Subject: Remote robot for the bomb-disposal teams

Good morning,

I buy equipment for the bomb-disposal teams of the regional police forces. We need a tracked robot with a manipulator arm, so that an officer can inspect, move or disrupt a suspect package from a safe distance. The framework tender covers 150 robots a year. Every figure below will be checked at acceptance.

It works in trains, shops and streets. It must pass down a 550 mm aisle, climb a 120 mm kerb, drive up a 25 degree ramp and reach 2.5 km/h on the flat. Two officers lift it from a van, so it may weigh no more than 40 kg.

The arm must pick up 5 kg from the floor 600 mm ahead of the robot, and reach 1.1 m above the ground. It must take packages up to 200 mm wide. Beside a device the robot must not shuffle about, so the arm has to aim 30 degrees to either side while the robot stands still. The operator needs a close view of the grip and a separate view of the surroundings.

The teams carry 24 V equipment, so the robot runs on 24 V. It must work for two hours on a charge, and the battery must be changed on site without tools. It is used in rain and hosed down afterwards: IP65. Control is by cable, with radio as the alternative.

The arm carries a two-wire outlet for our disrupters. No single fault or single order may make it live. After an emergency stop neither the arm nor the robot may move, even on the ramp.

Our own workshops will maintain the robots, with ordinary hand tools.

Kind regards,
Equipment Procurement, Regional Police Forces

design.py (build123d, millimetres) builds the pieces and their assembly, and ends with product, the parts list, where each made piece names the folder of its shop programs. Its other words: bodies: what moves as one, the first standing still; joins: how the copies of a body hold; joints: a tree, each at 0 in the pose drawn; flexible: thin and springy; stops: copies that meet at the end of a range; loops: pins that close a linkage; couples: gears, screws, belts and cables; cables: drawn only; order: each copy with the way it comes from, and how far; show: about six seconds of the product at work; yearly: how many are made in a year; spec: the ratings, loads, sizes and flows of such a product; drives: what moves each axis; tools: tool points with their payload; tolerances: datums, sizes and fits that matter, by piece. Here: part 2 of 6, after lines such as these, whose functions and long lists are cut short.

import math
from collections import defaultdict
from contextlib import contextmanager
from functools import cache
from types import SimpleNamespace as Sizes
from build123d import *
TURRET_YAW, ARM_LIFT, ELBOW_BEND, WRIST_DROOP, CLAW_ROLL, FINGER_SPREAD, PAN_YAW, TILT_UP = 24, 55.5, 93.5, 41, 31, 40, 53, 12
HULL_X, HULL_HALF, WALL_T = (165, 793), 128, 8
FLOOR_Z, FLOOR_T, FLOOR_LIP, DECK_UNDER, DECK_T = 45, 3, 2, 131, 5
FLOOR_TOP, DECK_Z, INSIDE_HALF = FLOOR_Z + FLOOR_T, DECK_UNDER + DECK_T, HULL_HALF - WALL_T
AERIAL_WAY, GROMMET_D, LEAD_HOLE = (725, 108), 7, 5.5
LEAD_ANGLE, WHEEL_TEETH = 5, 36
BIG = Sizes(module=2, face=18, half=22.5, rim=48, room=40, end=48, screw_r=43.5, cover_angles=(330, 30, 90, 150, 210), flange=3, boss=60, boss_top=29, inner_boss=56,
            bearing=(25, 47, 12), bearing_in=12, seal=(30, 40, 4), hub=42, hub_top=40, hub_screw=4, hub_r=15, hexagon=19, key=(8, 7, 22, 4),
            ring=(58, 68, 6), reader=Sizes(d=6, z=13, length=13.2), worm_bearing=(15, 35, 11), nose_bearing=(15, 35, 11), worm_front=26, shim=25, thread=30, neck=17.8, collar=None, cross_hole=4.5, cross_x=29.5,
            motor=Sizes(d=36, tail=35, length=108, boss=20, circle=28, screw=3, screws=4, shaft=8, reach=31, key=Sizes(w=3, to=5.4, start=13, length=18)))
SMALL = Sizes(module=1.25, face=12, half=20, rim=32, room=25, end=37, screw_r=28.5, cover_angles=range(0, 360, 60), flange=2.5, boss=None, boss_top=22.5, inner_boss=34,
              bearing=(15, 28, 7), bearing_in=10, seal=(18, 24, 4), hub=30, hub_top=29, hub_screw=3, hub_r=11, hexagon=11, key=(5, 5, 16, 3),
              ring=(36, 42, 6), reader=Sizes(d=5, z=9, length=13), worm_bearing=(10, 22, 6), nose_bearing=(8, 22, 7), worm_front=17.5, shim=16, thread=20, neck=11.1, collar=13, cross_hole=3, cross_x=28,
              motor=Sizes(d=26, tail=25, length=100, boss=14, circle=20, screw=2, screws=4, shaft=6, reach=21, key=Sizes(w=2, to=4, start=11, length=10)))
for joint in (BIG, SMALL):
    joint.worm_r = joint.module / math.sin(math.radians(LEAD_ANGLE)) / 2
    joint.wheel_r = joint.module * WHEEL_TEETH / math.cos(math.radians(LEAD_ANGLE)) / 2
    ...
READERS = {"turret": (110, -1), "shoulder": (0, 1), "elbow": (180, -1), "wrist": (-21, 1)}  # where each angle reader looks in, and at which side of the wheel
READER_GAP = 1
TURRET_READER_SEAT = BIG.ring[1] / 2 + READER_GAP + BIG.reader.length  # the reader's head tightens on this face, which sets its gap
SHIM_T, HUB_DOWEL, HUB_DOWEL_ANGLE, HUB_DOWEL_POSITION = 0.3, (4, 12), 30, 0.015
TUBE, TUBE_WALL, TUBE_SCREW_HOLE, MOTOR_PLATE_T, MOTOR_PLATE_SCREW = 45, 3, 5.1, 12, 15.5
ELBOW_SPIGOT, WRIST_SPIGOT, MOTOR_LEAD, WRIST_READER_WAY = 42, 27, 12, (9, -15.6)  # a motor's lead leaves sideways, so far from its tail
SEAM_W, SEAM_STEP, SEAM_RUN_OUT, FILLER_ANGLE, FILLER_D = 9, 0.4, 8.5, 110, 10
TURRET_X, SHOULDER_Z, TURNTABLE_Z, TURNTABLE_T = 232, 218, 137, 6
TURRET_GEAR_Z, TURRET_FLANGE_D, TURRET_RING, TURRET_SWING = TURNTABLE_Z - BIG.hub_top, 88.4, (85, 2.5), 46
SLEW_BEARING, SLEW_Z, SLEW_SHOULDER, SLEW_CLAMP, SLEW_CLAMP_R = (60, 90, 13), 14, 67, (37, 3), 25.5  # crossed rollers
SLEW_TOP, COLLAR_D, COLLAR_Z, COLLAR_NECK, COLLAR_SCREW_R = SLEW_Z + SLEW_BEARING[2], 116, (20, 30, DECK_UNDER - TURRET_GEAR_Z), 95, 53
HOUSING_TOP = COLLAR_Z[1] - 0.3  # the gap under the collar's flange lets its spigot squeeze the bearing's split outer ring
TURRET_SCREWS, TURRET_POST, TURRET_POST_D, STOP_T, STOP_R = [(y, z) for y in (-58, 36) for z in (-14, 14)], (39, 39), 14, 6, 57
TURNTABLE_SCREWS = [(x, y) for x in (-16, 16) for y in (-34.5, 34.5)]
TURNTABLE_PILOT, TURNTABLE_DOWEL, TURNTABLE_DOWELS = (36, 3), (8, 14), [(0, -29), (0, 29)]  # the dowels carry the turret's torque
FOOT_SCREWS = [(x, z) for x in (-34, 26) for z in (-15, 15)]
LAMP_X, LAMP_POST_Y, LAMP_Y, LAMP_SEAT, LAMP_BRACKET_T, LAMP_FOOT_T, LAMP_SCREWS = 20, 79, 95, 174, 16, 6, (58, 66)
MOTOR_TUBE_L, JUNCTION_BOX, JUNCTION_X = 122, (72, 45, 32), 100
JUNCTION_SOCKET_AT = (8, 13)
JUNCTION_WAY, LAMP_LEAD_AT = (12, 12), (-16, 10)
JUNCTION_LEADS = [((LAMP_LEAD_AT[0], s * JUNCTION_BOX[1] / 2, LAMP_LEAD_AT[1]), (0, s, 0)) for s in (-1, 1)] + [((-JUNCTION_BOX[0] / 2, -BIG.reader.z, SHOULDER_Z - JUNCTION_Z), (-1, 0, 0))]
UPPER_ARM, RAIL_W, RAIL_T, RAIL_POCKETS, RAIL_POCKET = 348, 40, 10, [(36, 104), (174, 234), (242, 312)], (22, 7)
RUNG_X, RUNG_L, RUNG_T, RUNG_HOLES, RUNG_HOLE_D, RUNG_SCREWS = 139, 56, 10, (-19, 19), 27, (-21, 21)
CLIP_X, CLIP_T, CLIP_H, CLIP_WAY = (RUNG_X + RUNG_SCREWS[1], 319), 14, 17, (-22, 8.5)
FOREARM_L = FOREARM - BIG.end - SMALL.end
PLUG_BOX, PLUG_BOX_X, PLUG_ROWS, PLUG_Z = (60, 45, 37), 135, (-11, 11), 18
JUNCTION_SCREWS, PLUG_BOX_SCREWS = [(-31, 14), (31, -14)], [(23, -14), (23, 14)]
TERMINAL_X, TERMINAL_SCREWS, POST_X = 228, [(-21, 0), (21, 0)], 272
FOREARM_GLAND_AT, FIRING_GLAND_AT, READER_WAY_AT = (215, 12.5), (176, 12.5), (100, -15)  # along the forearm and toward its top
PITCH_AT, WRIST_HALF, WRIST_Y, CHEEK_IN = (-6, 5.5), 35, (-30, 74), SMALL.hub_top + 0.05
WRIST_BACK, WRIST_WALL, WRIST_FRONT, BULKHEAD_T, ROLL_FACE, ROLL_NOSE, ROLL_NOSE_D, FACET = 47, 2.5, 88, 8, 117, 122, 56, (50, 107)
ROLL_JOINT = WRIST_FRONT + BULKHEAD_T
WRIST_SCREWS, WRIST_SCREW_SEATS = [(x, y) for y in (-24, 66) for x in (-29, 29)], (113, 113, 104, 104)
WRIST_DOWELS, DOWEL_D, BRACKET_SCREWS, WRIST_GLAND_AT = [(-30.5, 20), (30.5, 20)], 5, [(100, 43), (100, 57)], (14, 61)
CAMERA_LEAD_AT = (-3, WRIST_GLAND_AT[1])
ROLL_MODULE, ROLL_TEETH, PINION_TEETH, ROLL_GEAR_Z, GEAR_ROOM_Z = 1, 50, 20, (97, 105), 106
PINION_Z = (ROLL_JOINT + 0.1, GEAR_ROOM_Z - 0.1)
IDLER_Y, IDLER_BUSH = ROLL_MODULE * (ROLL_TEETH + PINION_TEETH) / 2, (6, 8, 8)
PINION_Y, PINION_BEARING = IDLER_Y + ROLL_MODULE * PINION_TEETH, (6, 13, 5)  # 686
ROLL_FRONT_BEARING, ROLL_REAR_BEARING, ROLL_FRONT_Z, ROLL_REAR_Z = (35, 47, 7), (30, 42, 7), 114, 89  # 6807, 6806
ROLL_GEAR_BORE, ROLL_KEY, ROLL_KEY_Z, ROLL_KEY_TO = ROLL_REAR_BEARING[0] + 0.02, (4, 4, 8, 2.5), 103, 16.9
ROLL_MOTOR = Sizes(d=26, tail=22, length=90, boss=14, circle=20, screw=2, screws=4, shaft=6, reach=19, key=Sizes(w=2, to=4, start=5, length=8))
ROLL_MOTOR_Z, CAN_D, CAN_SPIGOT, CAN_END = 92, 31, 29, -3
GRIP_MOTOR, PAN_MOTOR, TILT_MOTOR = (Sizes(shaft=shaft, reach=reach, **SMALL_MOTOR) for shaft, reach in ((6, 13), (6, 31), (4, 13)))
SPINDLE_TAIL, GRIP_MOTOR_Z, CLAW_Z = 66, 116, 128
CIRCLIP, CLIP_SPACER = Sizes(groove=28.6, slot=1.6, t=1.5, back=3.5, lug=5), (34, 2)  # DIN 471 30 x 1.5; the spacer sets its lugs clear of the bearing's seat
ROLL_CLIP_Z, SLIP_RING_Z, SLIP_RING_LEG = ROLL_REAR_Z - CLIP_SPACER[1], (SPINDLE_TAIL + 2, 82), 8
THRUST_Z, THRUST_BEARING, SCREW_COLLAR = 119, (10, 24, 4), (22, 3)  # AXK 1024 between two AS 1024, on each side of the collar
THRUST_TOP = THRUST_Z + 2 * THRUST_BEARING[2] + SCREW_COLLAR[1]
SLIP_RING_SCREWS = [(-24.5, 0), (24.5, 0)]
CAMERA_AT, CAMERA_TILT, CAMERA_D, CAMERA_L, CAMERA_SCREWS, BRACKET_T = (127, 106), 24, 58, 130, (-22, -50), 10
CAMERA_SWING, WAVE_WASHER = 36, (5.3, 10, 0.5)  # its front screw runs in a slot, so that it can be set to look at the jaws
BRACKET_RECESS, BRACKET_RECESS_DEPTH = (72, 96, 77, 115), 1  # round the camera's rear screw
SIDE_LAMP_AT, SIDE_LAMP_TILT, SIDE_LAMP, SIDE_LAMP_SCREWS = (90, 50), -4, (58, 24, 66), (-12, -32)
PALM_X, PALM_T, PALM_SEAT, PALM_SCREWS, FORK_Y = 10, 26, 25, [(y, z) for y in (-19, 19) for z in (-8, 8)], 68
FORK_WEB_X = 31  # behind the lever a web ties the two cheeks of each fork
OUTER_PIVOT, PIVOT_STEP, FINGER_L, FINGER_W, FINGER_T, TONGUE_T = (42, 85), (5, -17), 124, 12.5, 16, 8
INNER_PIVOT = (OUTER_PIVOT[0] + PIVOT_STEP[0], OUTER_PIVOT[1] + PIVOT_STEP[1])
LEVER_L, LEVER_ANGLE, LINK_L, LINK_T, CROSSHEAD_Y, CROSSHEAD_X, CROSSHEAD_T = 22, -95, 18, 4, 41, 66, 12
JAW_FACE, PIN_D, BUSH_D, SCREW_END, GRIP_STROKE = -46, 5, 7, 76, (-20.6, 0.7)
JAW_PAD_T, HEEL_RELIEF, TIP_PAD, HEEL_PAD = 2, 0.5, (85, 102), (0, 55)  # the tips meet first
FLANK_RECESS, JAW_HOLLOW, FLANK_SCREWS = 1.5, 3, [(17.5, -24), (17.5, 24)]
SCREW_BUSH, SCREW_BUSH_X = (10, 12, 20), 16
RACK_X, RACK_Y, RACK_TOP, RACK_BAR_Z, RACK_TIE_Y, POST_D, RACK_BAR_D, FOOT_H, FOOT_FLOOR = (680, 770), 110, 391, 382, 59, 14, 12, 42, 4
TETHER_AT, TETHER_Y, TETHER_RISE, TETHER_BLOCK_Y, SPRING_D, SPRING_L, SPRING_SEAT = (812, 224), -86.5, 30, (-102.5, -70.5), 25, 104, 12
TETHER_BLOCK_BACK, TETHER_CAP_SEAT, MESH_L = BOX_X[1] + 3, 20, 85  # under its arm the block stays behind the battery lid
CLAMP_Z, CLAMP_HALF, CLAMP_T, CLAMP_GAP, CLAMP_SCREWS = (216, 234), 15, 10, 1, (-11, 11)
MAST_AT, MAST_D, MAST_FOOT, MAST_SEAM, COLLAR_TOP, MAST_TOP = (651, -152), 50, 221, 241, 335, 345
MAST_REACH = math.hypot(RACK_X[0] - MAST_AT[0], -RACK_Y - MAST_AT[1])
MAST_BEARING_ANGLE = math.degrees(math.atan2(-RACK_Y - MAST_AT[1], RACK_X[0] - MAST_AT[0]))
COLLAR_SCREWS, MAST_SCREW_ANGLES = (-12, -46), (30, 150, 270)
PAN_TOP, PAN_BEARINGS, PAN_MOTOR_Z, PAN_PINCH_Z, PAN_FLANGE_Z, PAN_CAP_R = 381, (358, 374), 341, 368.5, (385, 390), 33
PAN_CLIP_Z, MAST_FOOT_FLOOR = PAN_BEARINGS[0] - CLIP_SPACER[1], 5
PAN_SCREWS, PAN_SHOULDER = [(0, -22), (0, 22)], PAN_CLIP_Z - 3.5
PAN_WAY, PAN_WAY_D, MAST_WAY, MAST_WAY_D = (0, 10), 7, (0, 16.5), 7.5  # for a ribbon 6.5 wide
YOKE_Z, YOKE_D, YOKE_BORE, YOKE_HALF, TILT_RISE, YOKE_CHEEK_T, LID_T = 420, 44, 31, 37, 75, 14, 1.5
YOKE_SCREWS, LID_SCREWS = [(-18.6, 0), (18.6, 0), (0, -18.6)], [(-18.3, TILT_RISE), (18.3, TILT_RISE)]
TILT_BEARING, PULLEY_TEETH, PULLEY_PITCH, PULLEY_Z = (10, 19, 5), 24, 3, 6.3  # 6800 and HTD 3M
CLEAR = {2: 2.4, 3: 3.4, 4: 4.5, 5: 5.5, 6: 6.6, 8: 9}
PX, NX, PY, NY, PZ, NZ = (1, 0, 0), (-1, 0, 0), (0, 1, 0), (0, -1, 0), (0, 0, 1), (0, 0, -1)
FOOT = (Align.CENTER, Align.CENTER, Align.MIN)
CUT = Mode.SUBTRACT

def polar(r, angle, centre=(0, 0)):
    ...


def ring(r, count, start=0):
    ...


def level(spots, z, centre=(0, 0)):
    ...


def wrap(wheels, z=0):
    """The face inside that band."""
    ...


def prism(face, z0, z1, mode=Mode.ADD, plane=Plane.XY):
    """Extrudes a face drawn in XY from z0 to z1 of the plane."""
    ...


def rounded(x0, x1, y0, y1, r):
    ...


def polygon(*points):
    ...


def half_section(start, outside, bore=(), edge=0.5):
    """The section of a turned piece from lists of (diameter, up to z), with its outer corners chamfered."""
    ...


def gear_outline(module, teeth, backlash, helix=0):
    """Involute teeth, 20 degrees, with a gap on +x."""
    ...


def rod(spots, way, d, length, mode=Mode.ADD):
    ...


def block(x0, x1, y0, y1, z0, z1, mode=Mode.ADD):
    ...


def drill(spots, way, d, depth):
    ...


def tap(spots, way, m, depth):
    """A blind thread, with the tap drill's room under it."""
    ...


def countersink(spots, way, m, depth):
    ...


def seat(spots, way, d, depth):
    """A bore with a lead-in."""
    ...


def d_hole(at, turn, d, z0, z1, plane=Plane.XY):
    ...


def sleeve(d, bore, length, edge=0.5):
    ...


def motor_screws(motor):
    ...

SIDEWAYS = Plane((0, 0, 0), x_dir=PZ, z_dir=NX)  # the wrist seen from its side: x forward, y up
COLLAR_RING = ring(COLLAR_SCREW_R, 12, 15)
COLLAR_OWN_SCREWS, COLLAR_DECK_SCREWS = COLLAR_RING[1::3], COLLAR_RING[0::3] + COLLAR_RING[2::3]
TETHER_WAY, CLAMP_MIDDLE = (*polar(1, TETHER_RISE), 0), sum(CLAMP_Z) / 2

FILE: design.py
def make_tether_block():
    """Drawn from the side, z across the robot, with the spring's axis at z = 0. It stays on the tether, and is clamped to the rack post."""
    near, far = TETHER_Y - TETHER_BLOCK_Y[0], TETHER_Y - TETHER_BLOCK_Y[1]
    post_z, heel, inward = TETHER_Y + RACK_Y, RACK_X[1] - CLAMP_HALF, Vector(TETHER_WAY) * -1
    brow, chin = (polar(reach, TETHER_RISE + 90, TETHER_AT) for reach in (16, -16))
    keel = (TETHER_BLOCK_BACK, chin[1] - (chin[0] - TETHER_BLOCK_BACK) * math.tan(math.radians(TETHER_RISE)))
    with BuildPart() as part:
        prism(wrap([(heel + 3, CLAMP_Z[1] - 3, 3), (TETHER_AT[0] - 18, CLAMP_Z[1] + 8.5, -8.5), (*brow, 0), (*chin, 0), (*keel, 0),
                    (TETHER_BLOCK_BACK - 6.5, CLAMP_Z[0] - 6.5, -6.5), (heel + 3, CLAMP_Z[0] + 3, 3)]), far, near)
        prism(rounded(heel, RACK_X[1] + CLAMP_HALF, *CLAMP_Z, 3), near, post_z - CLAMP_GAP / 2)  # the ear on the post
        drill([(RACK_X[1], CLAMP_Z[1], post_z)], NY, POST_D, CLAMP_Z[1] - CLAMP_Z[0])
        tap([(RACK_X[1] + x, CLAMP_MIDDLE, post_z - CLAMP_GAP / 2) for x in CLAMP_SCREWS], NZ, 4, 11)
        for d, depth in ((SPRING_D + 0.1, SPRING_SEAT), (12, SPRING_SEAT + 10), (10.5, 45)):  # the spring's seat, and the mesh grip's M12 x 1.5 thread
            drill([(*TETHER_AT, 0)], inward, d, depth)
    return part.part


def make_tether_clamp():
    half = (CLAMP_Z[1] - CLAMP_Z[0]) / 2
    with BuildPart() as clamp:
        prism(wrap([(CLAMP_HALF, -CLAMP_GAP / 2, 0), (CLAMP_HALF, -CLAMP_T, 0), (-CLAMP_HALF, -CLAMP_T, 0), (-CLAMP_HALF, -CLAMP_GAP / 2, 0)]), -half, half)
        drill([(0, 0, -half)], PZ, POST_D, 2 * half)
        drill([(x, 0, 0) for x in CLAMP_SCREWS], NY, CLEAR[4], CLAMP_T)
    return clamp.part


def make_tether_cap():
    with BuildPart() as cap:
        revolve(half_section(0, [(42, 44)], [(SPRING_D + 0.1, TETHER_CAP_SEAT), (9, 44)], 1), Axis.Z)
        drill([(0, 0, TETHER_CAP_SEAT / 2)], PX, 4, 21)
    return cap.part


# ================================================================ worm joints
MOTOR_PLATE_SCREWS = [(i * MOTOR_PLATE_SCREW, j * MOTOR_PLATE_SCREW) for i in (-1, 1) for j in (-1, 1)]
FOUR_WAYS = (PX, PY, NX, NY)


def reader_frame(j, name):
    """At the reader's nose, z outward."""
    angle, side = READERS[name]
    return Plane((*polar(j.ring[1] / 2 + READER_GAP, angle), side * j.reader.z), z_dir=polar(1, angle)).location


def gear_room(j, name, cover_sides=(-1, 1)):
    """Cuts the wheel's room, the worm's bore, and the threads of covers, motor plate and angle reader."""
    angle, side = READERS[name]
    drill([(0, 0, -j.half)], PZ, 2 * j.room, 2 * j.half)
    seat([(j.end, -j.centres, 0)], NX, j.worm_bearing[1], j.end + j.worm_nose)
    drill([(0, -j.centres, 0)], NX, j.nose_bearing[1] - 5, j.worm_nose + 1)
    tap([(j.end, y - j.centres, z) for y, z in MOTOR_PLATE_SCREWS], NX, 4, 9.5)
    for s in cover_sides:
        tap([(*polar(j.screw_r, a), s * j.half) for a in j.cover_angles], (0, 0, -s), 3, 9 - j.flange)
    drill([(*polar(j.room - 1, angle), side * j.reader.z)], polar(1, angle), j.reader.d, 25)


def seam(outline, up_to, down_to=-3 * BIG.rim):
    """The small step that runs round a housing, and runs out at x = up_to and y = down_to."""
    middle = wrap([(x, y, r + SEAM_RUN_OUT - SEAM_STEP) for x, y, r in outline]).outer_wire()
    run = Wire((middle & rounded(-2 * BIG.rim, up_to, down_to, 2 * BIG.rim, 1)).edges())
    prism(Face(run.offset_2d(SEAM_RUN_OUT)), -BIG.half, SEAM_W - BIG.half, CUT)


def make_turret_housing():
    front, low, (angle, side) = HULL_X[0] + WALL_T - TURRET_X, -BIG.centres - TUBE / 2, READERS["turret"]
    with BuildPart() as housing:
        prism(wrap([(front + 3, BIG.rim - 3, 3), (BIG.end - 3, BIG.rim - 3, 3), (BIG.end, low, 0), (front + 3, low + 3, 3)]), -BIG.half, BIG.half)
        rod([(0, 0, BIG.half)], PZ, COLLAR_D, HOUSING_TOP - BIG.half)
        gear_room(BIG, "turret", [-1])
        seat([(0, 0, HOUSING_TOP)], NZ, SLEW_BEARING[1], HOUSING_TOP - SLEW_Z)
        tap(level(COLLAR_RING, HOUSING_TOP), NZ, 4, HOUSING_TOP - COLLAR_Z[0])
        tap([(front, y, z) for y, z in TURRET_SCREWS], PX, 6, 12)
        drill([(*polar(TURRET_READER_SEAT, angle), side * BIG.reader.z)], polar(1, angle), 12, 12)
        tap([(*TURRET_POST, -BIG.half)], PZ, 6, 12)
    return housing.part


def make_shoulder_housing():
    foot = TURNTABLE_Z + TURNTABLE_T - SHOULDER_Z
    outline = [(0, 0, BIG.rim), (BIG.end - 20, 24, 20), (BIG.end, foot, 0), (-BIG.rim, foot, 0)]
    with BuildPart() as housing:
        prism(wrap(outline), -BIG.half, BIG.half)
        seam(outline, BIG.end - 20, foot)
        gear_room(BIG, "shoulder")
        drill([(*polar(BIG.room - 1, FILLER_ANGLE), 0)], polar(1, FILLER_ANGLE), FILLER_D, 12)
        tap([(x, foot, z) for x, z in FOOT_SCREWS], PY, 6, 12)
    return housing.part


def make_elbow_housing():
    low = -BIG.centres - TUBE / 2
    outline = [(0, 0, BIG.rim), (BIG.end, low, 0), (-34, low + 8, 8)]
    with BuildPart() as housing:
        prism(wrap(outline), -BIG.half, BIG.half)
        seam(outline, BIG.end - 8)
        gear_room(BIG, "elbow")
    return housing.part


def make_wrist_housing():
    low, high = -SMALL.centres - TUBE / 2, TUBE / 2 - SMALL.centres
    with BuildPart() as housing:
        prism(wrap([(0, 0, SMALL.rim), (SMALL.end, high, 0), (SMALL.end, low, 0), (22, low + 5, 5), (-23, -38, 5)]), -SMALL.half, SMALL.half)
        block(SMALL.rim + 1, SMALL.end, low, high, -TUBE / 2, TUBE / 2)  # the tube's whole end is bedded on this land
        gear_room(SMALL, "wrist")
    return housing.part


def gear_cover(j):
    top = j.half + j.flange
    steps = [(j.inner_boss, j.half - 3), (2 * j.room - 0.04, j.half), (2 * j.rim, top)] + ([(j.boss, j.boss_top)] if j.boss else [])
    with BuildPart() as cover:
        revolve(half_section(j.bearing_in, steps, [(j.bearing[1], j.bearing_out), (j.seal[1], j.boss_top)], 0.4), Axis.Z)
        countersink([(*polar(j.screw_r, a), top) for a in j.cover_angles], NZ, 3, j.flange)
    return cover.part


def make_gear_cover():
    return gear_cover(BIG)


def make_wrist_cover():
    return gear_cover(SMALL)


def worm_blank(j, stock=0):
    neck = [(j.neck, j.cross_x - 4), (j.collar, j.worm_rear)] if j.collar else [(j.neck, j.worm_rear)]
    steps = [(j.nose_journal + stock, -j.worm_front), *neck, (j.journal + stock, j.end + 2)]
    socket, half, tip = j.end + MOTOR_PLATE_T - j.motor.reach - 2, j.thread / 2, j.worm_r + j.module
    run_out = half - 1.6 * j.module
    with BuildPart() as blank:
        revolve(half_section(-j.worm_nose, steps, [(0, socket), (j.motor.shaft, j.end + 2)], 0.3), Axis.Z)
        revolve(polygon((j.neck / 2, 0, -half), (tip, 0, -run_out), (tip, 0, run_out), (j.neck / 2, 0, half)), Axis.Z)
    return blank.part


def worm_groove(j):
    """The groove between two threads: its root's radius and its width there."""
    return j.worm_r - 1.25 * j.module, j.lead / 2 + 0.05 * j.module - 2.5 * j.module * math.tan(math.radians(20))


def worm(j):
    root, width = worm_groove(j)
    rise = 2.25 * j.module + 0.2
    mouth = width + 2 * rise * math.tan(math.radians(20))
    section = polygon((root, 0, -width / 2), (root + rise, 0, -mouth / 2), (root + rise, 0, mouth / 2), (root, 0, width / 2))
    turn = Solid.sweep(section, Edge.make_helix(j.lead, j.lead, j.worm_r), is_frenet=True)
    with BuildPart() as part:
        add(worm_blank(j))
        for k in range(-3, 3):
            add(Pos(0, 0, k * j.lead) * turn, mode=CUT)
        drill([(0, 0, j.cross_x)], PX, j.cross_hole, j.neck)  # the keyway's run-out
        block(0, j.motor.key.to, -j.motor.key.w / 2, j.motor.key.w / 2, j.cross_x, j.end + 2, CUT)
    return part.part


def make_worm():
    return worm(BIG)


def make_wrist_worm():
    return worm(SMALL)


def wheel_section(j, z):
    """The teeth that the worm's thread leaves in the plane z, with a gap on +x."""
    throat = lambda r: j.centres - math.sqrt(max(r ** 2 - z ** 2, 0))
    root, tip = throat(j.worm_r + 1.2 * j.module), min(throat(j.worm_r - j.module), j.wheel_r + 1.5 * j.module)

    def flank(radius, side):
        """The farthest that the thread sweeps at this radius, as the wheel rolls past it."""
        reached = []
        for turn in (math.radians(k / 4) for k in range(-160, 161)):
            depth = j.centres - radius * math.cos(turn)
            if (r := math.hypot(depth, z)) < j.worm_r + 1.21 * j.module:
                thread = side * (j.lead / 4 + 0.03 * j.module - (r - j.worm_r) * math.tan(math.radians(20))) + j.lead * math.atan2(z, depth) / (2 * math.pi)
                reached.append(side * (turn - (radius * math.sin(turn) - thread) / j.wheel_r))
        return radius, math.degrees(side * max(reached))

    radii, pitch = [root + (tip - root) * k / 4 for k in range(5)], 360 / WHEEL_TEETH
    down, up, edges = [flank(r, -1) for r in radii[::-1]], [flank(r, 1) for r in radii], []
    for k in range(WHEEL_TEETH):
        falling, rising, following = ([Vector(*polar(r, a + (k + n) * pitch), z) for r, a in side] for side, n in ((down, 0), (up, 0), (down, 1)))
        edges += [Edge.make_spline(falling), Edge.make_line(falling[-1], rising[0]), Edge.make_spline(rising), Edge.make_line(rising[-1], following[0])]
    return Wire(edges)


def worm_wheel(j):
    """Throated: its teeth wrap the worm and bear along a line."""
    bore, top = j.bearing[0], j.bearing_in
    steps = [(bore + 4, 0.5 - top), (bore + 11, j.face / 2), (j.ring[0], top - 0.5), (bore + 4, top)]
    with BuildPart() as wheel:
        revolve(half_section(-top, steps, edge=0.2), Axis.Z)
        add(Solid.make_loft([wheel_section(j, j.face * k / 6) for k in range(-3, 4)], ruled=True))
        drill([(0, 0, -top)], PZ, bore + 0.02, 2 * top)
        if j is BIG:
            drill(level(ring(23.5, 10, 18), -top), PZ, 10, 2 * top)
        block(-j.keyway, j.keyway, -j.key[0] / 2, j.key[0] / 2, -top, top, CUT)
    return wheel.part


def make_worm_wheel():
    return worm_wheel(BIG)


def make_wrist_wheel():
    return worm_wheel(SMALL)


def hexagon(across):
    return polygon(*ring(across / math.sqrt(3), 6, 30))


def keyway(r, key, z=0, side=1):
    """For a square-ended key."""
    width, _, length, depth = key
    with BuildSketch(Plane.YZ.offset(side * (r - depth))) as slot:
        with Locations((0, z)):
            SlotCenterToCenter(length, width, rotation=90)
    extrude(slot.sketch, amount=side * (depth + 1), mode=CUT)


def shaft_blank(j):
    shoulder, end, over_corners = j.bearing_out - 0.1, j.hub_top - 0.2, round(j.hexagon * 1.13, 1)
    with BuildPart() as blank:
        revolve(half_section(-end, [(over_corners, -shoulder), (j.bearing[0], shoulder), (over_corners, end)]), Axis.Z)
    return blank.part


def joint_shaft(j):
    with BuildPart() as shaft:
        add(shaft_blank(j))
        flats = Face(Wire.make_circle(j.hexagon), [hexagon(j.hexagon + 0.02).outer_wire()])
        prism(flats, j.bearing_out - 0.1, j.hub_top, CUT)
        prism(flats, -j.hub_top, 0.1 - j.bearing_out, CUT)
        for side in (-1, 1):
            keyway(j.bearing[0] / 2, j.key, side=side)
        if j is BIG:
            tap([(0, 0, j.hub_top - 0.2)], NZ, 6, 13)
            tap([(0, 0, 0.2 - j.hub_top)], PZ, 6, 13)
    return shaft.part


def make_joint_shaft():
    return joint_shaft(BIG)


def make_wrist_shaft():
    return joint_shaft(SMALL)


def hub_blank(j):
    with BuildPart() as blank:
        revolve(half_section(j.bearing_out, [(j.seal[0], j.boss_top + 0.5), (j.hub, j.hub_top)], [(j.hexagon, j.hub_top)], 0.5), Axis.Z)
    return blank.part


HUB_DOWELS, HUB_DOWEL_DEPTH = ring(BIG.hub_r, 2, HUB_DOWEL_ANGLE), HUB_DOWEL[1] / 2 + 0.5  # they carry the torque into the rails


def hub(j):
    with BuildPart() as part:
        add(hub_blank(j))
        prism(hexagon(j.hexagon), j.bearing_out, j.hub_top, CUT)
        spots = level(ring(j.hub_r, 6), j.hub_top)
        if j is BIG:
            tap(spots, NZ, j.hub_screw, 7.5)
            drill(level(HUB_DOWELS, j.hub_top), NZ, HUB_DOWEL[0], HUB_DOWEL_DEPTH)
        else:
            drill(spots, NZ, j.hub_screw, j.hub_top - j.boss_top - 0.5)
    return part.part


def make_joint_hub():
    return hub(BIG)


def make_wrist_hub():
    return hub(SMALL)


TURRET_RING_Z = COLLAR_Z[2] + 2
SEAL_BORE, FLANGE_UNDER, SLEW_CLAMP_SCREWS = TURRET_FLANGE_D + 0.6, COLLAR_Z[1] + 1, ring(SLEW_CLAMP_R, 8, 22.5)


def flange_blank():
    groove, top = SEAL_BORE - 1.6 * TURRET_RING[1], BIG.hub_top + TURNTABLE_PILOT[1]
    steps = [(SLEW_CLAMP[0] - 1, SLEW_Z + 0.1), (SLEW_BEARING[0], SLEW_TOP), (SLEW_SHOULDER, FLANGE_UNDER),
             (TURRET_FLANGE_D, TURRET_RING_Z - 1.6), (groove, TURRET_RING_Z + 1.6), (TURRET_FLANGE_D, BIG.hub_top), (TURNTABLE_PILOT[0] - 0.04, top)]
    with BuildPart() as blank:
        revolve(half_section(BIG.bearing_in, steps, [(BIG.bearing[0] - 0.02, BIG.bearing_out), (BIG.hexagon, BIG.hub_top), (28, top)], 0.3), Axis.Z)
    return blank.part


def make_turret_flange():  # the slewing bearing takes the arm's moment, and the hexagon only turns it
    with BuildPart() as flange:
        add(flange_blank())
        prism(hexagon(BIG.hexagon), BIG.bearing_out, BIG.hub_top, CUT)
        drill(level(TURNTABLE_SCREWS, BIG.hub_top), NZ, 6, BIG.hub_top - FLANGE_UNDER)
        drill(level(TURNTABLE_DOWELS, BIG.hub_top), NZ, TURNTABLE_DOWEL[0], TURNTABLE_DOWEL[1] - TURNTABLE_T + 0.5)
        tap(level(SLEW_CLAMP_SCREWS, SLEW_Z + 0.1), PZ, 3, 8)
    return flange.part


def make_slew_clamp():
    with BuildPart() as clamp:
        Cylinder(SLEW_SHOULDER / 2, SLEW_CLAMP[1], align=FOOT)
        drill([(0, 0, 0)], PZ, *SLEW_CLAMP)
        countersink(level(SLEW_CLAMP_SCREWS, 0), PZ, 3, SLEW_CLAMP[1])
    return clamp.part

def make_turret_collar():  # it clamps the bearing, centres the deck and bears the seal
    _, foot, top = COLLAR_Z
    rim, lead_in = top + DECK_T, 1.2
    with BuildPart() as collar:
        revolve(half_section(SLEW_TOP, [(SLEW_BEARING[1] - 0.04, foot), (COLLAR_D, top), (COLLAR_NECK - 0.1, rim)], [(SLEW_BEARING[1] - 8, foot), (SEAL_BORE, rim)], 0.4), Axis.Z)
        with Locations(Plane((0, 0, rim), z_dir=NZ)):
            Cone(SEAL_BORE / 2 + 0.7, SEAL_BORE / 2, lead_in, align=FOOT, mode=CUT)
        countersink(level(COLLAR_OWN_SCREWS, top), NZ, 4, top - foot)
        drill(level(COLLAR_DECK_SCREWS, foot), PZ, CLEAR[4], top - foot)
    return collar.part


def make_turret_stop():
    """It hangs under the lower hub, z downward; one of its two horns meets the turret post at each end of the swing."""
    post = -math.degrees(math.atan2(TURRET_POST[1], TURRET_POST[0]))
    gap = TURRET_SWING + math.degrees(math.asin(TURRET_POST_D / 2 / math.hypot(*TURRET_POST)))
    horn = lambda s: [(*polar(r, post + s * (gap + back)), 0) for r, back in ((STOP_R, 0), (STOP_R, 14))]
    with BuildPart() as stop:
        prism(wrap([(0, 0, 0), *horn(-1), (0, 0, 30), *horn(1)[::-1]]), 0, STOP_T)
        Cylinder(BIG.hub / 2, STOP_T, align=FOOT)
        countersink(level(ring(BIG.hub_r, 6), STOP_T), NZ, 4, STOP_T)
        countersink([(0, 0, STOP_T)], NZ, 6, STOP_T)
        drill(level(HUB_DOWELS, 0), PZ, HUB_DOWEL[0], STOP_T)
    return stop.part


def motor_plate(j, length=MOTOR_PLATE_T, tube_screws=FOUR_WAYS):
    """Closes the gearbox and plugs the square tube; z = 0 lies on the housing. A long one is the tube's spigot, and the motor lies inside it."""
    half = TUBE / 2 - TUBE_WALL - 0.1
    with BuildPart() as plate:
        prism(rounded(-half, half, -half, half, 2), 0, length)
        drill([(0, 0, MOTOR_PLATE_T)], PZ, j.motor.d + 0.4, length)
        drill([(0, 0, 0)], PZ, j.worm_bearing[1] + 0.02, 2 + SHIM_T)
        drill([(0, 0, 0)], PZ, j.motor.boss + 0.1, MOTOR_PLATE_T)
        drill(level(MOTOR_PLATE_SCREWS, 0), PZ, CLEAR[4], length)
        drill(level(motor_screws(j.motor), 0), PZ, CLEAR[j.motor.screw], MOTOR_PLATE_T)
        drill(level(motor_screws(j.motor), 0), PZ, 1.8 * j.motor.screw + 0.6, 6)
        for way in tube_screws:
            drill([(0, 0, MOTOR_PLATE_T / 2)], way, 5, half)
        if j is SMALL:
            drill([(*WRIST_READER_WAY, 0)], PZ, 4, length)
    return plate.part


def make_motor_plate():
    return motor_plate(BIG)


def make_turret_motor_plate():  # it carries no tube, so its sides are closed
    return motor_plate(BIG, tube_screws=())


def make_elbow_motor_plate():
    return motor_plate(BIG, ELBOW_SPIGOT)


def make_wrist_motor_plate():
    return motor_plate(SMALL, WRIST_SPIGOT)


def make_turret_post():
    return sleeve(TURRET_POST_D, CLEAR[6], TURRET_GEAR_Z - BIG.half - FLOOR_TOP)


# ================================================================ shoulder, upper arm and forearm
def make_turntable():
    with BuildPart() as table:
        prism(wrap([(-43, 19, 6), (LAMP_X, LAMP_POST_Y - 3, 11), (43, 19, 6), (43, -19, 6), (LAMP_X, 3 - LAMP_POST_Y, 11), (-43, -19, 6)]), 0, TURNTABLE_T)
        seat([(0, 0, 0)], PZ, TURNTABLE_PILOT[0], TURNTABLE_T)
        drill(level(TURNTABLE_DOWELS, 0), PZ, TURNTABLE_DOWEL[0], TURNTABLE_T)
        drill(level(TURNTABLE_SCREWS, 0), PZ, CLEAR[6], TURNTABLE_T)
        countersink(level(FOOT_SCREWS, 0), PZ, 6, TURNTABLE_T)
        drill([(LAMP_X, s * y, 0) for s in (-1, 1) for y in LAMP_SCREWS], PZ, 4, TURNTABLE_T)
    return table.part


def make_lamp_bracket():
    """x outward from the turret's middle, y up."""
    foot, post, toe = TURNTABLE_Z + TURNTABLE_T, LAMP_POST_Y, LAMP_SCREWS[0] - 4
    with BuildPart() as bracket:
        prism(wrap([(toe, foot, 0), (toe, foot + LAMP_FOOT_T, 0), (post - 9, foot + LAMP_FOOT_T + 3, -3), (post - 2, LAMP_SEAT - 4, 4), (LAMP_Y + 16, LAMP_SEAT, 0),
                    (LAMP_Y + 14, LAMP_SEAT - 6, 2), (post + 10, LAMP_SEAT - 12, -4), (post + 6, foot, 0)]), -LAMP_BRACKET_T / 2, LAMP_BRACKET_T / 2)
        drill([(y, foot, 0) for y in LAMP_SCREWS], PY, CLEAR[4], LAMP_FOOT_T)
        drill([(LAMP_Y, LAMP_SEAT, 0)], NY, CLEAR[5], 8)
    return bracket.part


def square_tube(length, ends):
    """Along z, with a close hole in each wall for a screw of the motor plate at these ends."""
    with BuildSketch() as section:
        RectangleRounded(TUBE, TUBE, 1)
        Rectangle(TUBE - 2 * TUBE_WALL, TUBE - 2 * TUBE_WALL, mode=CUT)
    extrude(section.sketch, amount=length)
    for way in FOUR_WAYS:
        drill([(0, 0, z) for z in ends], way, TUBE_SCREW_HOLE, TUBE)


def make_motor_tube():
    with BuildPart() as tube:
        square_tube(MOTOR_TUBE_L, [MOTOR_PLATE_T / 2])
        drill([(-y, 0, JUNCTION_X - BIG.end + x) for x, y in JUNCTION_SCREWS], NY, 3, TUBE)
        drill([(-JUNCTION_WAY[1], 0, JUNCTION_X - BIG.end + JUNCTION_WAY[0])], NY, 12, TUBE)  # cable way
    return tube.part


def make_forearm():
    """+x is the side that carries the fittings, +y the top."""
    with BuildPart() as tube:
        square_tube(FOREARM_L, [MOTOR_PLATE_T / 2, FOREARM_L - MOTOR_PLATE_T / 2])
        drill([(0, -y, PLUG_BOX_X - BIG.end + x) for x, y in PLUG_BOX_SCREWS] + [(0, -y, TERMINAL_X - BIG.end + x) for x, y in TERMINAL_SCREWS], PX, 3, TUBE)
        drill([(0, s * 12, PLUG_BOX_X - BIG.end + 10) for s in (-1, 1)], PX, 14, TUBE)  # cable ways
        drill([(0, 0, TERMINAL_X - BIG.end)], PX, LEAD_HOLE, TUBE)
        drill([(0, 0, POST_X - BIG.end)], PX, 6, TUBE)
        for (along, up), d in ((FOREARM_GLAND_AT, 12), (FIRING_GLAND_AT, 12), (READER_WAY_AT, LEAD_HOLE)):
            drill([(0, up, along - BIG.end)], NX, d, TUBE)
    return tube.part


def make_junction_box():
    """It lies on the motor tube at z = 0."""
    x, y, height = JUNCTION_BOX[0] / 2, JUNCTION_BOX[1] / 2, JUNCTION_BOX[2]
    with BuildPart() as box:
        prism(rounded(-x, x, -y, y, 4), 0, height)
        prism(rounded(-x + 11, x - 11, -y + 4, y - 4, 5.5), 0, height - 2.5, CUT)
        prism(rounded(-x + 4, 0, -y + 4, 4, 5.5), 0, height - 2.5, CUT)
        drill(level(JUNCTION_SCREWS, 0), PZ, CLEAR[3], height)
        drill(level(JUNCTION_SCREWS, height), NZ, 6, height - 16)
        d_hole(JUNCTION_SOCKET_AT, 0, SMALL_SOCKET.panel, 0, y, Plane.XZ)
        for spot, way in JUNCTION_LEADS:
            drill([spot], Vector(way) * -1, LEAD_HOLE, 8)  # leads of the lamps and the angle reader
    return box.part


def make_plug_box():
    x, y, height = PLUG_BOX[0] / 2, PLUG_BOX[1] / 2, PLUG_BOX[2]
    with BuildPart() as box:
        prism(wrap([(-x, 0, 0), (-x + 3, height - 3, 3), (x - 10, height - 10, 10), (x, 0, 0)]), -y, y, plane=Plane.XZ)
        prism(rounded(-x + 6, x - 12, -y + 2.5, y - 2.5, 5.5), 0, height - 4, CUT)
        drill(level(PLUG_BOX_SCREWS, 0), PZ, CLEAR[3], height)
        drill(level(PLUG_BOX_SCREWS, height), NZ, 6, height - 18)
        drill([(-x, row, PLUG_Z) for row in PLUG_ROWS], PX, SMALL_SOCKET.panel, 12)
    return box.part


def make_accessory_post():
    with BuildPart() as post:
        revolve(polygon(*[(r, 0, z) for r, z in [(0, 0), (8.5, 0), (9, 0.5), (9, 32), (9.5, 32), (10.5, 33), (10.5, 55), (8.5, 58.5), (6, 61), (0, 61)]]), Axis.Z)
        tap([(0, 0, 0)], PZ, 6, 11)
    return post.part


def make_arm_rail():
    """The face at z = 0 looks inward."""
    width, depth = RAIL_POCKET
    with BuildPart() as rail:
        prism(wrap([(0, 0, RAIL_W / 2), (UPPER_ARM, 0, RAIL_W / 2)]), 0, RAIL_T)
        for k, (x0, x1) in enumerate(RAIL_POCKETS):
            prism(rounded(x0, x1, -width / 2, width / 2, 8), 0, RAIL_T if k == 1 else depth, CUT)
        drill([spot for x in (0, UPPER_ARM) for spot in level(ring(BIG.hub_r, 6), 0, (x, 0))], PZ, CLEAR[4], RAIL_T)
        drill([(0, 0, 0), (UPPER_ARM, 0, 0)], PZ, CLEAR[6], RAIL_T)
        drill([spot for x in (0, UPPER_ARM) for spot in level(HUB_DOWELS, 0, (x, 0))], PZ, HUB_DOWEL[0], HUB_DOWEL_DEPTH)
        drill([(RUNG_X + x, 0, 0) for x in RUNG_SCREWS], PZ, CLEAR[5], RAIL_T)
        drill([(CLIP_X[1], 0, 0)], PZ, 5, RAIL_T)
    return rail.part


def make_rung():
    with BuildPart() as rung:
        prism(rounded(-RUNG_L / 2, RUNG_L / 2, -RUNG_T / 2, RUNG_T / 2, 3), -BIG.hub_top, BIG.hub_top, plane=Plane.XZ)
        drill([(0, y, -RUNG_T / 2) for y in RUNG_HOLES], PZ, RUNG_HOLE_D, RUNG_T)
        for side in (-1, 1):
            tap([(x, side * BIG.hub_top, 0) for x in RUNG_SCREWS], (0, -side, 0), 5, 11.5)
    return rung.part


def make_cable_clip():
    """One of two like halves; x across the rail, y out from its face."""
    x, y = CLIP_WAY
    with BuildPart() as clip:
        prism(wrap([(-33, 3, 3), (-36, y, 0), (8, y, 0), (5, 3, 3)]), -CLIP_T / 2, CLIP_T / 2)
        prism(wrap([(x - 4.5, y, 5), (x + 4.5, y, 5)]), -CLIP_T / 2, CLIP_T / 2, CUT)
        drill([(0, 0, 0)], PY, CLEAR[5], y)
    return clip.part


# ================================================================ wrist
def wrist_outline():
    return rounded(-WRIST_HALF, WRIST_HALF, *WRIST_Y, 1)


def make_wrist_box():
    low, top = WRIST_Y
    room = [(-12, top - 14, 10), (12, top - 14, 10), (20.5, 45, 10), (20.5, 2, 10), (14, low + 17, 14), (-14, low + 17, 14), (-20.5, 2, 10), (-20.5, 45, 10)]
    with BuildPart() as box:
        prism(wrap([(*PITCH_AT, 20), (24, top - 4, 4), (WRIST_FRONT, top, 0), (WRIST_FRONT, low, 0), (46, low + 4, 4)]), -WRIST_HALF, WRIST_HALF, plane=SIDEWAYS)
        prism(rounded(-CHEEK_IN, CHEEK_IN, low - 20, top - 3, 8.5), -30, WRIST_BACK, CUT)  # the fork
        prism(wrap(room), WRIST_BACK + WRIST_WALL, WRIST_FRONT, CUT)
        drill([(0, PINION_Y, WRIST_BACK)], PZ, CAN_SPIGOT, WRIST_WALL)
        tap(level(WRIST_SCREWS, WRIST_FRONT), NZ, 4, 11.5)
        drill([(-WRIST_HALF, *WRIST_GLAND_AT)], PX, 12, 8)
        drill([(WRIST_HALF, *WRIST_GLAND_AT)], NX, LEAD_HOLE, 8)  # the lamp's lead
        drill([(-WRIST_HALF, *CAMERA_LEAD_AT)], PX, LEAD_HOLE, 8)  # the camera's lead
        for side in (-1, 1):
            countersink([(side * WRIST_HALF, PITCH_AT[1] + y, PITCH_AT[0] + z) for z, y in ring(SMALL.hub_r, 6)], (-side, 0, 0), 3, WRIST_HALF - CHEEK_IN)
    return box.part


def make_motor_can():
    """It covers the roll motor's tail."""
    rim = WRIST_BACK + WRIST_WALL
    with BuildPart() as can:
        revolve(half_section(CAN_END, [(CAN_D, WRIST_BACK), (CAN_SPIGOT - 0.05, rim)], [(0, CAN_END + 1.5), (ROLL_MOTOR.d + 1, rim)]), Axis.Z)
    return can.part


def make_wrist_bulkhead():
    with BuildPart() as part:
        prism(wrist_outline(), WRIST_FRONT, ROLL_JOINT)
        drill([(0, 0, WRIST_FRONT)], PZ, ROLL_REAR_BEARING[1] - 3, BULKHEAD_T)
        seat([(0, 0, ROLL_JOINT)], NZ, ROLL_REAR_BEARING[1], ROLL_JOINT - ROLL_REAR_Z)
        drill([(0, PINION_Y, WRIST_FRONT)], PZ, ROLL_MOTOR.d + 0.3, ROLL_MOTOR_Z - WRIST_FRONT)
        drill([(0, PINION_Y, WRIST_FRONT)], PZ, ROLL_MOTOR.boss + 0.1, BULKHEAD_T)
        countersink(level(motor_screws(ROLL_MOTOR), ROLL_JOINT, (0, PINION_Y)), NZ, 2, BULKHEAD_T)
        drill([(0, IDLER_Y, WRIST_FRONT)], PZ, IDLER_BUSH[0], BULKHEAD_T)
        drill(level(WRIST_SCREWS, WRIST_FRONT), PZ, CLEAR[4], BULKHEAD_T)
        drill(level(WRIST_DOWELS, WRIST_FRONT), PZ, DOWEL_D, BULKHEAD_T)
        drill(level(SLIP_RING_SCREWS, WRIST_FRONT), PZ, 2, BULKHEAD_T)
    return part.part


def make_roll_housing():
    with BuildPart() as housing:
        prism(wrist_outline(), ROLL_JOINT, ROLL_FACE)
        rod([(0, 0, ROLL_FACE)], PZ, ROLL_NOSE_D, ROLL_NOSE - ROLL_FACE)
        prism(polygon((ROLL_FACE, FACET[0]), (ROLL_FACE, WRIST_Y[1]), (FACET[1], WRIST_Y[1])), -WRIST_HALF, WRIST_HALF, CUT, SIDEWAYS)
        prism(wrap([(0, 0, 27), (0, PINION_Y, 12.5)]), ROLL_JOINT, GEAR_ROOM_Z, CUT)
        drill([(0, 0, ROLL_JOINT)], PZ, ROLL_FRONT_BEARING[1] + 6, ROLL_FRONT_Z - ROLL_JOINT)
        seat([(0, 0, ROLL_FRONT_Z)], PZ, ROLL_FRONT_BEARING[1], ROLL_FRONT_BEARING[2])
        drill([(0, 0, ROLL_JOINT)], PZ, ROLL_FRONT_BEARING[1] - 4, ROLL_NOSE - ROLL_JOINT)
        seat([(0, PINION_Y, GEAR_ROOM_Z)], PZ, *PINION_BEARING[1:])
        drill([(0, PINION_Y, GEAR_ROOM_Z)], PZ, PINION_BEARING[1] - 3, PINION_BEARING[2] + 0.5)
        drill([(0, IDLER_Y, GEAR_ROOM_Z)], PZ, IDLER_BUSH[0], 7.5)
        drill(level(WRIST_SCREWS, ROLL_JOINT), PZ, CLEAR[4], 24)
        drill([(*spot, z) for spot, z in zip(WRIST_SCREWS, WRIST_SCREW_SEATS)], PZ, 8, 12)
        drill(level(WRIST_DOWELS, ROLL_JOINT), PZ, DOWEL_D, 8.5)
        for side in (-1, 1):
            tap([(side * WRIST_HALF, y, z) for z, y in BRACKET_SCREWS], (-side, 0, 0), 4, 7.5)
    return housing.part


def roll_gear_blank(stock=0):
    steps = [(33.4, ROLL_GEAR_Z[0]), (ROLL_MODULE * (ROLL_TEETH + 2), ROLL_GEAR_Z[1]), (38, ROLL_FRONT_Z)]
    with BuildPart() as blank:
        revolve(half_section(ROLL_JOINT, steps, [(ROLL_GEAR_BORE - stock, ROLL_FRONT_Z)], 0.2), Axis.Z)
    return blank.part


def pinion_blank(bore, stock=0):
    """Its two bosses keep it in the middle of the gear room."""
    start, end = PINION_Z
    steps = [(bore + 2.4, ROLL_GEAR_Z[0]), (ROLL_MODULE * (PINION_TEETH + 2), ROLL_GEAR_Z[1]), (bore + 2.4, end)]
    with BuildPart() as blank:
        revolve(half_section(start, steps, [(bore - stock, end)], 0.2), Axis.Z)
    return blank.part


def spur_gear(blank, teeth, key=None):
    with BuildPart() as gear:
        add(blank)
        prism(gear_outline(ROLL_MODULE, teeth, 0.08), ROLL_JOINT, ROLL_FRONT_Z, Mode.INTERSECT)
        if key:
            block(0, key.to, -key.w / 2, key.w / 2, ROLL_JOINT, ROLL_FRONT_Z, CUT)
    return gear.part


def make_roll_gear():
    return spur_gear(roll_gear_blank(), ROLL_TEETH, Sizes(w=ROLL_KEY[0], to=ROLL_KEY_TO))


def make_roll_pinion():
    return spur_gear(pinion_blank(ROLL_MOTOR.shaft), PINION_TEETH, ROLL_MOTOR.key)


def make_roll_idler():
    return spur_gear(pinion_blank(IDLER_BUSH[1]), PINION_TEETH)


def make_roll_spindle():
    rear, (front, _, width) = ROLL_REAR_BEARING[0], ROLL_FRONT_BEARING
    steps = [(26, ROLL_CLIP_Z - 4), (rear, ROLL_CLIP_Z - CIRCLIP.slot), (CIRCLIP.groove, ROLL_CLIP_Z), (rear, ROLL_FRONT_Z + 0.1), (front, ROLL_FRONT_Z + width), (37, ROLL_NOSE + 0.5), (50, CLAW_Z)]
    bore = [(GRIP_MOTOR.d + 0.4, GRIP_MOTOR_Z), (GRIP_MOTOR.boss + 0.1, THRUST_Z), (THRUST_BEARING[1] + 0.2, CLAW_Z)]
    with BuildPart() as spindle:
        revolve(half_section(SPINDLE_TAIL, steps, bore, 0.2), Axis.Z)
        keyway(rear / 2, ROLL_KEY, ROLL_KEY_Z)
        countersink(level(motor_screws(GRIP_MOTOR), THRUST_Z), NZ, 2, THRUST_Z - GRIP_MOTOR_Z)
        drill([(z, y, CLAW_Z) for y, z in PALM_SCREWS], NZ, 4, CLAW_Z - ROLL_NOSE - 0.5)
    return spindle.part


def make_circlip_spacer():
    return sleeve(CLIP_SPACER[0], ROLL_REAR_BEARING[0] + 0.1, CLIP_SPACER[1], 0.2)


CAMERA_PIVOT, CAMERA_SLOT_R = polar(CAMERA_SCREWS[1], CAMERA_TILT, CAMERA_AT), CAMERA_SCREWS[0] - CAMERA_SCREWS[1]


def make_camera_bracket():
    overrun = math.degrees((CLEAR[5] - 5) / 2 / CAMERA_SLOT_R)  # the screw's play, so that it stops at the ends of the swing
    with BuildLine() as arc:
        CenterArc(CAMERA_PIVOT, CAMERA_SLOT_R, CAMERA_TILT - CAMERA_SWING + overrun, CAMERA_SWING - 2 * overrun)
    with BuildPart() as bracket:
        prism(wrap([(52, 79, 8), (109, 105, 8), (112, 70, 6), (102, 43, 7), (62, 56, 6)]), 0, BRACKET_T)
        countersink(level(BRACKET_SCREWS, BRACKET_T), NZ, 4, BRACKET_T)
        prism(rounded(*BRACKET_RECESS, 4.5), 0, BRACKET_RECESS_DEPTH, CUT)
        drill([(*CAMERA_PIVOT, 0)], PZ, 5.1, BRACKET_T)
        with BuildSketch():
            SlotArc(arc.edge(), CLEAR[5])
        extrude(amount=BRACKET_T, mode=CUT)
    return bracket.part


def make_side_lamp_bracket():
    with BuildPart() as bracket:
        prism(rounded(46, 108, 36, 64, 5), 0, BRACKET_T)
        drill(level(BRACKET_SCREWS, 0), PZ, CLEAR[4], BRACKET_T)
        countersink([(*polar(s, SIDE_LAMP_TILT, SIDE_LAMP_AT), BRACKET_T) for s in SIDE_LAMP_SCREWS], NZ, 4, BRACKET_T)
    return bracket.part


# ================================================================ claw
LEVER_PIN = polar(LEVER_L, FINGER_SPREAD + LEVER_ANGLE, INNER_PIVOT)
CROSSHEAD_PIN = (LEVER_PIN[0] + math.sqrt(LINK_L ** 2 - (LEVER_PIN[1] - CROSSHEAD_Y) ** 2), CROSSHEAD_Y)
SCREW_D, NUT_D = 10, 14  # Tr10x2


def both_halves(half):
    """An outline from its +y half, given clockwise."""
    return wrap(half + [(x, -y, r) for x, y, r in half[::-1]])


def make_claw_frame():
    half = [(PALM_X + 4, 25, 4), (*OUTER_PIVOT, 7), (*INNER_PIVOT, 7), (41, 46, -11), (PALM_SEAT + 3.5, 23, -3.5), (PALM_SEAT + 3.5, 15, -3.5), (32, 8, 4)]
    gap = FINGER_T / 2 + 0.2
    with BuildPart() as frame:
        prism(both_halves(half), -PALM_T / 2, PALM_T / 2)
        for side in (-1, 1):
            block(0, 70, *sorted((side * FORK_Y, side * 100)), -gap, gap, CUT)
            prism(wrap([(FORK_WEB_X + gap, 0, gap), (70, 0, gap)]), *sorted((side * CROSSHEAD_Y, side * FORK_Y)), CUT, Plane.XZ)
            drill([(x, side * y, -PALM_T / 2) for x, y in (OUTER_PIVOT, INNER_PIVOT)], PZ, PIN_D, PALM_T)
            for recess in (wrap([(18.5, side * 30, 3), (33.5, side * 66, 3)]), rounded(PALM_X + 3, PALM_SEAT - 3, *sorted((side * 2, side * 13)), 3)):
                prism(recess, PALM_T / 2 - FLANK_RECESS, PALM_T / 2, CUT)
                prism(recess, -PALM_T / 2, FLANK_RECESS - PALM_T / 2, CUT)
            tap(level(FLANK_SCREWS, side * PALM_T / 2), (0, 0, -side), 3, 7)
        drill([(PALM_X, 0, 0)], PX, SCREW_BUSH[1], 30)
        drill([(PALM_X, 0, 0)], PX, THRUST_BEARING[1] + 0.2, THRUST_TOP + 0.05 - CLAW_Z)
        drill([(PALM_X, y, z) for y, z in PALM_SCREWS], PX, CLEAR[4], PALM_SEAT - PALM_X)
    return frame.part


def finger_bar():
    prism(wrap([(0, 0, FINGER_W / 2), (FINGER_L, 0, FINGER_W / 2)]), -FINGER_T / 2, FINGER_T / 2)
    prism(rounded(FINGER_L - 23, FINGER_L + 15, -TONGUE_T / 2 - 0.1, TONGUE_T / 2 + 0.1, 3.5), -10, 10, CUT, Plane.XZ)
    drill([(FINGER_L, 0, -FINGER_T / 2)], PZ, PIN_D, FINGER_T)


def make_outer_finger():
    with BuildPart() as bar:
        finger_bar()
        drill([(0, 0, -FINGER_T / 2)], PZ, BUSH_D, FINGER_T)
    return bar.part


def make_inner_finger():
    eye = polar(LEVER_L, LEVER_ANGLE)
    with BuildPart() as bar:
        finger_bar()
        prism(wrap([(0, 0, FINGER_W / 2), (16, 0, FINGER_W / 2), (10, -FINGER_W / 2 - 5, -5), (*eye, FINGER_W / 2)]), -TONGUE_T / 2, TONGUE_T / 2)
        drill(level([(0, 0), eye], -FINGER_T / 2), PZ, BUSH_D, FINGER_T)
    return bar.part


def make_jaw():
    tip = JAW_FACE + JAW_PAD_T + 2
    heel = tip + HEEL_RELIEF
    outline = [(0, 0, 7), (22, -7, 6), (50, -12, -14), (TIP_PAD[1], tip + 1.5, 2), (TIP_PAD[1], tip, 2), (TIP_PAD[0], tip, 2), (70, tip - 2, -4), (HEEL_PAD[1], heel, 2), (HEEL_PAD[0] - 2, heel + 1, 3)]
    relief, hollow = wrap([(-30, 20, 0), (13, 20, 0), (8, -19, 5), (-30, -60, 0)]), wrap([(21, -9, 4), (31, -30, 4), (19, -30, 4)])
    with BuildPart() as jaw:
        prism(wrap(outline), -FINGER_T / 2, FINGER_T / 2)
        for side in (-1, 1):
            prism(relief, *sorted((side * TONGUE_T / 2, side * FINGER_T / 2)), CUT)
            prism(hollow, *sorted((side * (FINGER_T / 2 - JAW_HOLLOW), side * FINGER_T / 2)), CUT)
        drill(level([(0, 0), PIVOT_STEP], -FINGER_T / 2), PZ, BUSH_D, FINGER_T)
    return jaw.part


def jaw_pad(start, end):
    with BuildPart() as pad:
        prism(rounded(start, end, -FINGER_T / 2, FINGER_T / 2, 1), 0, JAW_PAD_T)
    return pad.part


def make_tip_pad():
    return jaw_pad(*TIP_PAD)


def make_heel_pad():
    return jaw_pad(*HEEL_PAD)


def make_crosshead():
    eye, t = (CROSSHEAD_PIN[0] - CROSSHEAD_X, CROSSHEAD_Y), CROSSHEAD_T / 2
    with BuildPart() as head:
        prism(both_halves([(6 - t, 14, 6), (*eye, 6.25), (t + 5, 12, -5)]), -10, 10)
        for side in (-1, 1):
            for face in (-1, 1):
                block(-20, 30, *sorted((side * 12, side * 50)), *sorted((face * TONGUE_T / 2, face * 10)), CUT)
        drill([(eye[0], s * eye[1], -10) for s in (-1, 1)], PZ, BUSH_D, 20)
        drill([(-t, 0, 0)], PX, NUT_D, CROSSHEAD_T)
    return head.part


def make_claw_link():
    with BuildPart() as link:
        prism(wrap([(0, 0, 6), (LINK_L, 0, 6)]), 0, LINK_T)
        drill([(0, 0, 0), (LINK_L, 0, 0)], PZ, PIN_D, LINK_T)
    return link.part


LINK_GRIP = TONGUE_T + 0.2 + 2 * LINK_T


def claw_pin(grip):
    with BuildPart() as pin:
        revolve(half_section(-grip - 2.5, [(PIN_D - 0.03, -grip - 0.8), (4, -grip), (PIN_D - 0.03, 0), (8, 1.5)], edge=0.2), Axis.Z)
    return pin.part


def make_long_pin():
    return claw_pin(PALM_T + 0.1)


def make_short_pin():
    return claw_pin(LINK_GRIP + 0.1)


def make_screw_cap():
    with BuildPart() as cap:
        revolve(polygon(*[(r, 0, z) for r, z in [(CLEAR[4] / 2, 0), (8.5, 0), (9, 0.5), (9, 2.5), (5.5, 6), (CLEAR[4] / 2, 6)]]), Axis.Z)
    return cap.part


# ================================================================ camera mast (z as the product's)
def radial(r, z, angles=MAST_SCREW_ANGLES):
    """Spots on a round wall, each with the way in."""
    return [((*polar(r, a), z), (*polar(-1, a), 0)) for a in angles]


def make_mast_collar():
    """Its top lies at z = 0, the rack post on +x."""
    with BuildPart() as collar:
        prism(rounded(MAST_REACH - 11, MAST_REACH + 11, -11, 25, 3), -58, -18)
        prism(wrap([(0, 0, 28.5), (MAST_REACH + 8, 22, 3), (MAST_REACH + 8, -8, 3), (10, -26, 7)]), -18, 0)
        drill([(0, 0, 0)], NZ, MAST_D + 0.1, 58)
        drill([(MAST_REACH, 0, 0)], NZ, POST_D + 0.1, 58)
        drill([(MAST_REACH, 0, z) for z in COLLAR_SCREWS], PY, 5, 30)
        drill([(0, 0, -9)], polar(1, -69), 5, 40)
    return collar.part

def make_mast_column():
    bore = [(MAST_D - 7, COLLAR_TOP), (PAN_MOTOR.d + 0.5, PAN_MOTOR_Z), (PAN_MOTOR.boss + 0.1, MAST_TOP)]
    with BuildPart() as column:
        revolve(half_section(MAST_SEAM, [(MAST_D, MAST_TOP)], bore), Axis.Z)
        countersink(level(motor_screws(PAN_MOTOR), MAST_TOP), NZ, 2, MAST_TOP - PAN_MOTOR_Z)
        drill([(*MAST_WAY, COLLAR_TOP)], PZ, MAST_WAY_D, MAST_TOP - COLLAR_TOP)  # cable way
        for spot, way in radial(MAST_D / 2, MAST_TOP - 5):
            tap([spot], way, 3, 7)
        for spot, way in radial(MAST_D / 2, MAST_SEAM + 5):
            drill([spot], way, CLEAR[3], 5)
    return column.part


def mast_foot_blank():
    with BuildPart() as blank:
        revolve(half_section(MAST_FOOT, [(MAST_D, MAST_SEAM), (MAST_D - 7.1, MAST_SEAM + 10)], [(12, MAST_FOOT + MAST_FOOT_FLOOR), (29, MAST_SEAM + 10)]), Axis.Z)
    return blank.part


def make_mast_foot():
    with BuildPart() as foot:
        add(mast_foot_blank())
        d_hole((0, 0), -MAST_BEARING_ANGLE, SMALL_SOCKET.panel, MAST_FOOT, MAST_FOOT + MAST_FOOT_FLOOR)
        for spot, way in radial(MAST_D / 2, MAST_SEAM + 5):
            drill([spot], way, 3, 14)
    return foot.part


def make_pan_housing():
    _, outer, width = ROLL_REAR_BEARING
    bore = [(MAST_D + 0.1, MAST_TOP), (46, PAN_BEARINGS[0]), (outer, PAN_BEARINGS[0] + width), (outer - 3, PAN_BEARINGS[1]), (outer, PAN_TOP)]
    with BuildPart() as housing:
        revolve(half_section(COLLAR_TOP, [(60, PAN_TOP - 22), (74, PAN_TOP)], bore), Axis.Z)
        for spot, way in radial(30, MAST_TOP - 5):
            drill([spot], way, CLEAR[3], 6)
        drill([(0, 0, PAN_PINCH_Z)], polar(1, PAN_YAW - MAST_BEARING_ANGLE), 5, 38)  # plugged: the key's way to the set screw
        tap(level(ring(PAN_CAP_R, 3), PAN_TOP), NZ, 3, 7)
    return housing.part


def make_pan_cap():
    with BuildPart() as cap:
        Cylinder(37, 2, align=FOOT)
        drill([(0, 0, 0)], PZ, ROLL_REAR_BEARING[1] - 3, 2)
        drill(level(ring(PAN_CAP_R, 3), 0), PZ, CLEAR[3], 2)
    return cap.part


def make_pan_spindle():
    journal = ROLL_REAR_BEARING[0]
    steps = [(12, PAN_SHOULDER), (journal, PAN_CLIP_Z - CIRCLIP.slot), (CIRCLIP.groove, PAN_CLIP_Z), (journal, PAN_TOP), (33, PAN_FLANGE_Z[0]), (56, PAN_FLANGE_Z[1])]
    with BuildPart() as spindle:
        revolve(half_section(MAST_TOP + 1, steps, [(PAN_MOTOR.shaft, PAN_MOTOR_Z + PAN_MOTOR.reach + 2), (0, PAN_FLANGE_Z[1])], 0.3), Axis.Z)
        drill([(*PAN_WAY, PAN_SHOULDER)], PZ, PAN_WAY_D, 50)
        drill([(0, 0, PAN_PINCH_Z)], PX, 4, journal / 2)
        countersink(level(PAN_SCREWS, PAN_FLANGE_Z[0]), PZ, 4, 5)
    return spindle.part


def make_yoke_saddle():
    foot, half = PAN_FLANGE_Z[1] - YOKE_Z, 27
    with BuildPart() as saddle:
        prism(polygon((-12, foot), (-20, -14), (-20, -11), (20, -11), (20, -14), (12, foot)), -half, half)
        drill([(0, 0, -half)], PZ, YOKE_D, 2 * half)
        drill([(x, foot, z) for x, z in PAN_SCREWS], PY, CLEAR[4], 12)
        drill([(0, foot, PAN_WAY[1])], PY, 8, 12)
    return saddle.part


def make_yoke_tube():
    with BuildPart() as tube:
        revolve(half_section(-YOKE_HALF, [(YOKE_D, YOKE_HALF)], [(YOKE_BORE, YOKE_HALF)]), Axis.Z)
        drill([(0, 0, z) for _, z in PAN_SCREWS], NY, 4, YOKE_D)
        drill([(0, 0, PAN_WAY[1] + 2)], NY, 10, YOKE_D)
        tap(level(YOKE_SCREWS, YOKE_HALF), NZ, 3, 9)
        tap(level(YOKE_SCREWS, -YOKE_HALF), PZ, 3, 9)
    return tube.part


def yoke_outline(r):
    return wrap([(0, 0, r), (0, TILT_RISE, r)])


def make_yoke_cheek():
    """The face at z = 0 looks inward."""
    floor = TILT_BEARING[2] + 1
    with BuildPart() as cheek:
        prism(yoke_outline(YOKE_D / 2), 0, YOKE_CHEEK_T)
        prism(yoke_outline(14.5), floor, YOKE_CHEEK_T, CUT)
        seat([(0, TILT_RISE, 0)], PZ, TILT_BEARING[1], TILT_BEARING[2])
        drill([(0, TILT_RISE, 0)], PZ, 16, floor)
        drill([(0, 0, 0)], PZ, TILT_MOTOR.boss + 0.1, floor)
        countersink(level(ring(TILT_MOTOR.circle / 2, 3, 90), floor), NZ, 2, floor)
        drill(level(YOKE_SCREWS, 0), PZ, CLEAR[3], YOKE_CHEEK_T)
        tap(level(LID_SCREWS, YOKE_CHEEK_T), NZ, 3, 8)
    return cheek.part
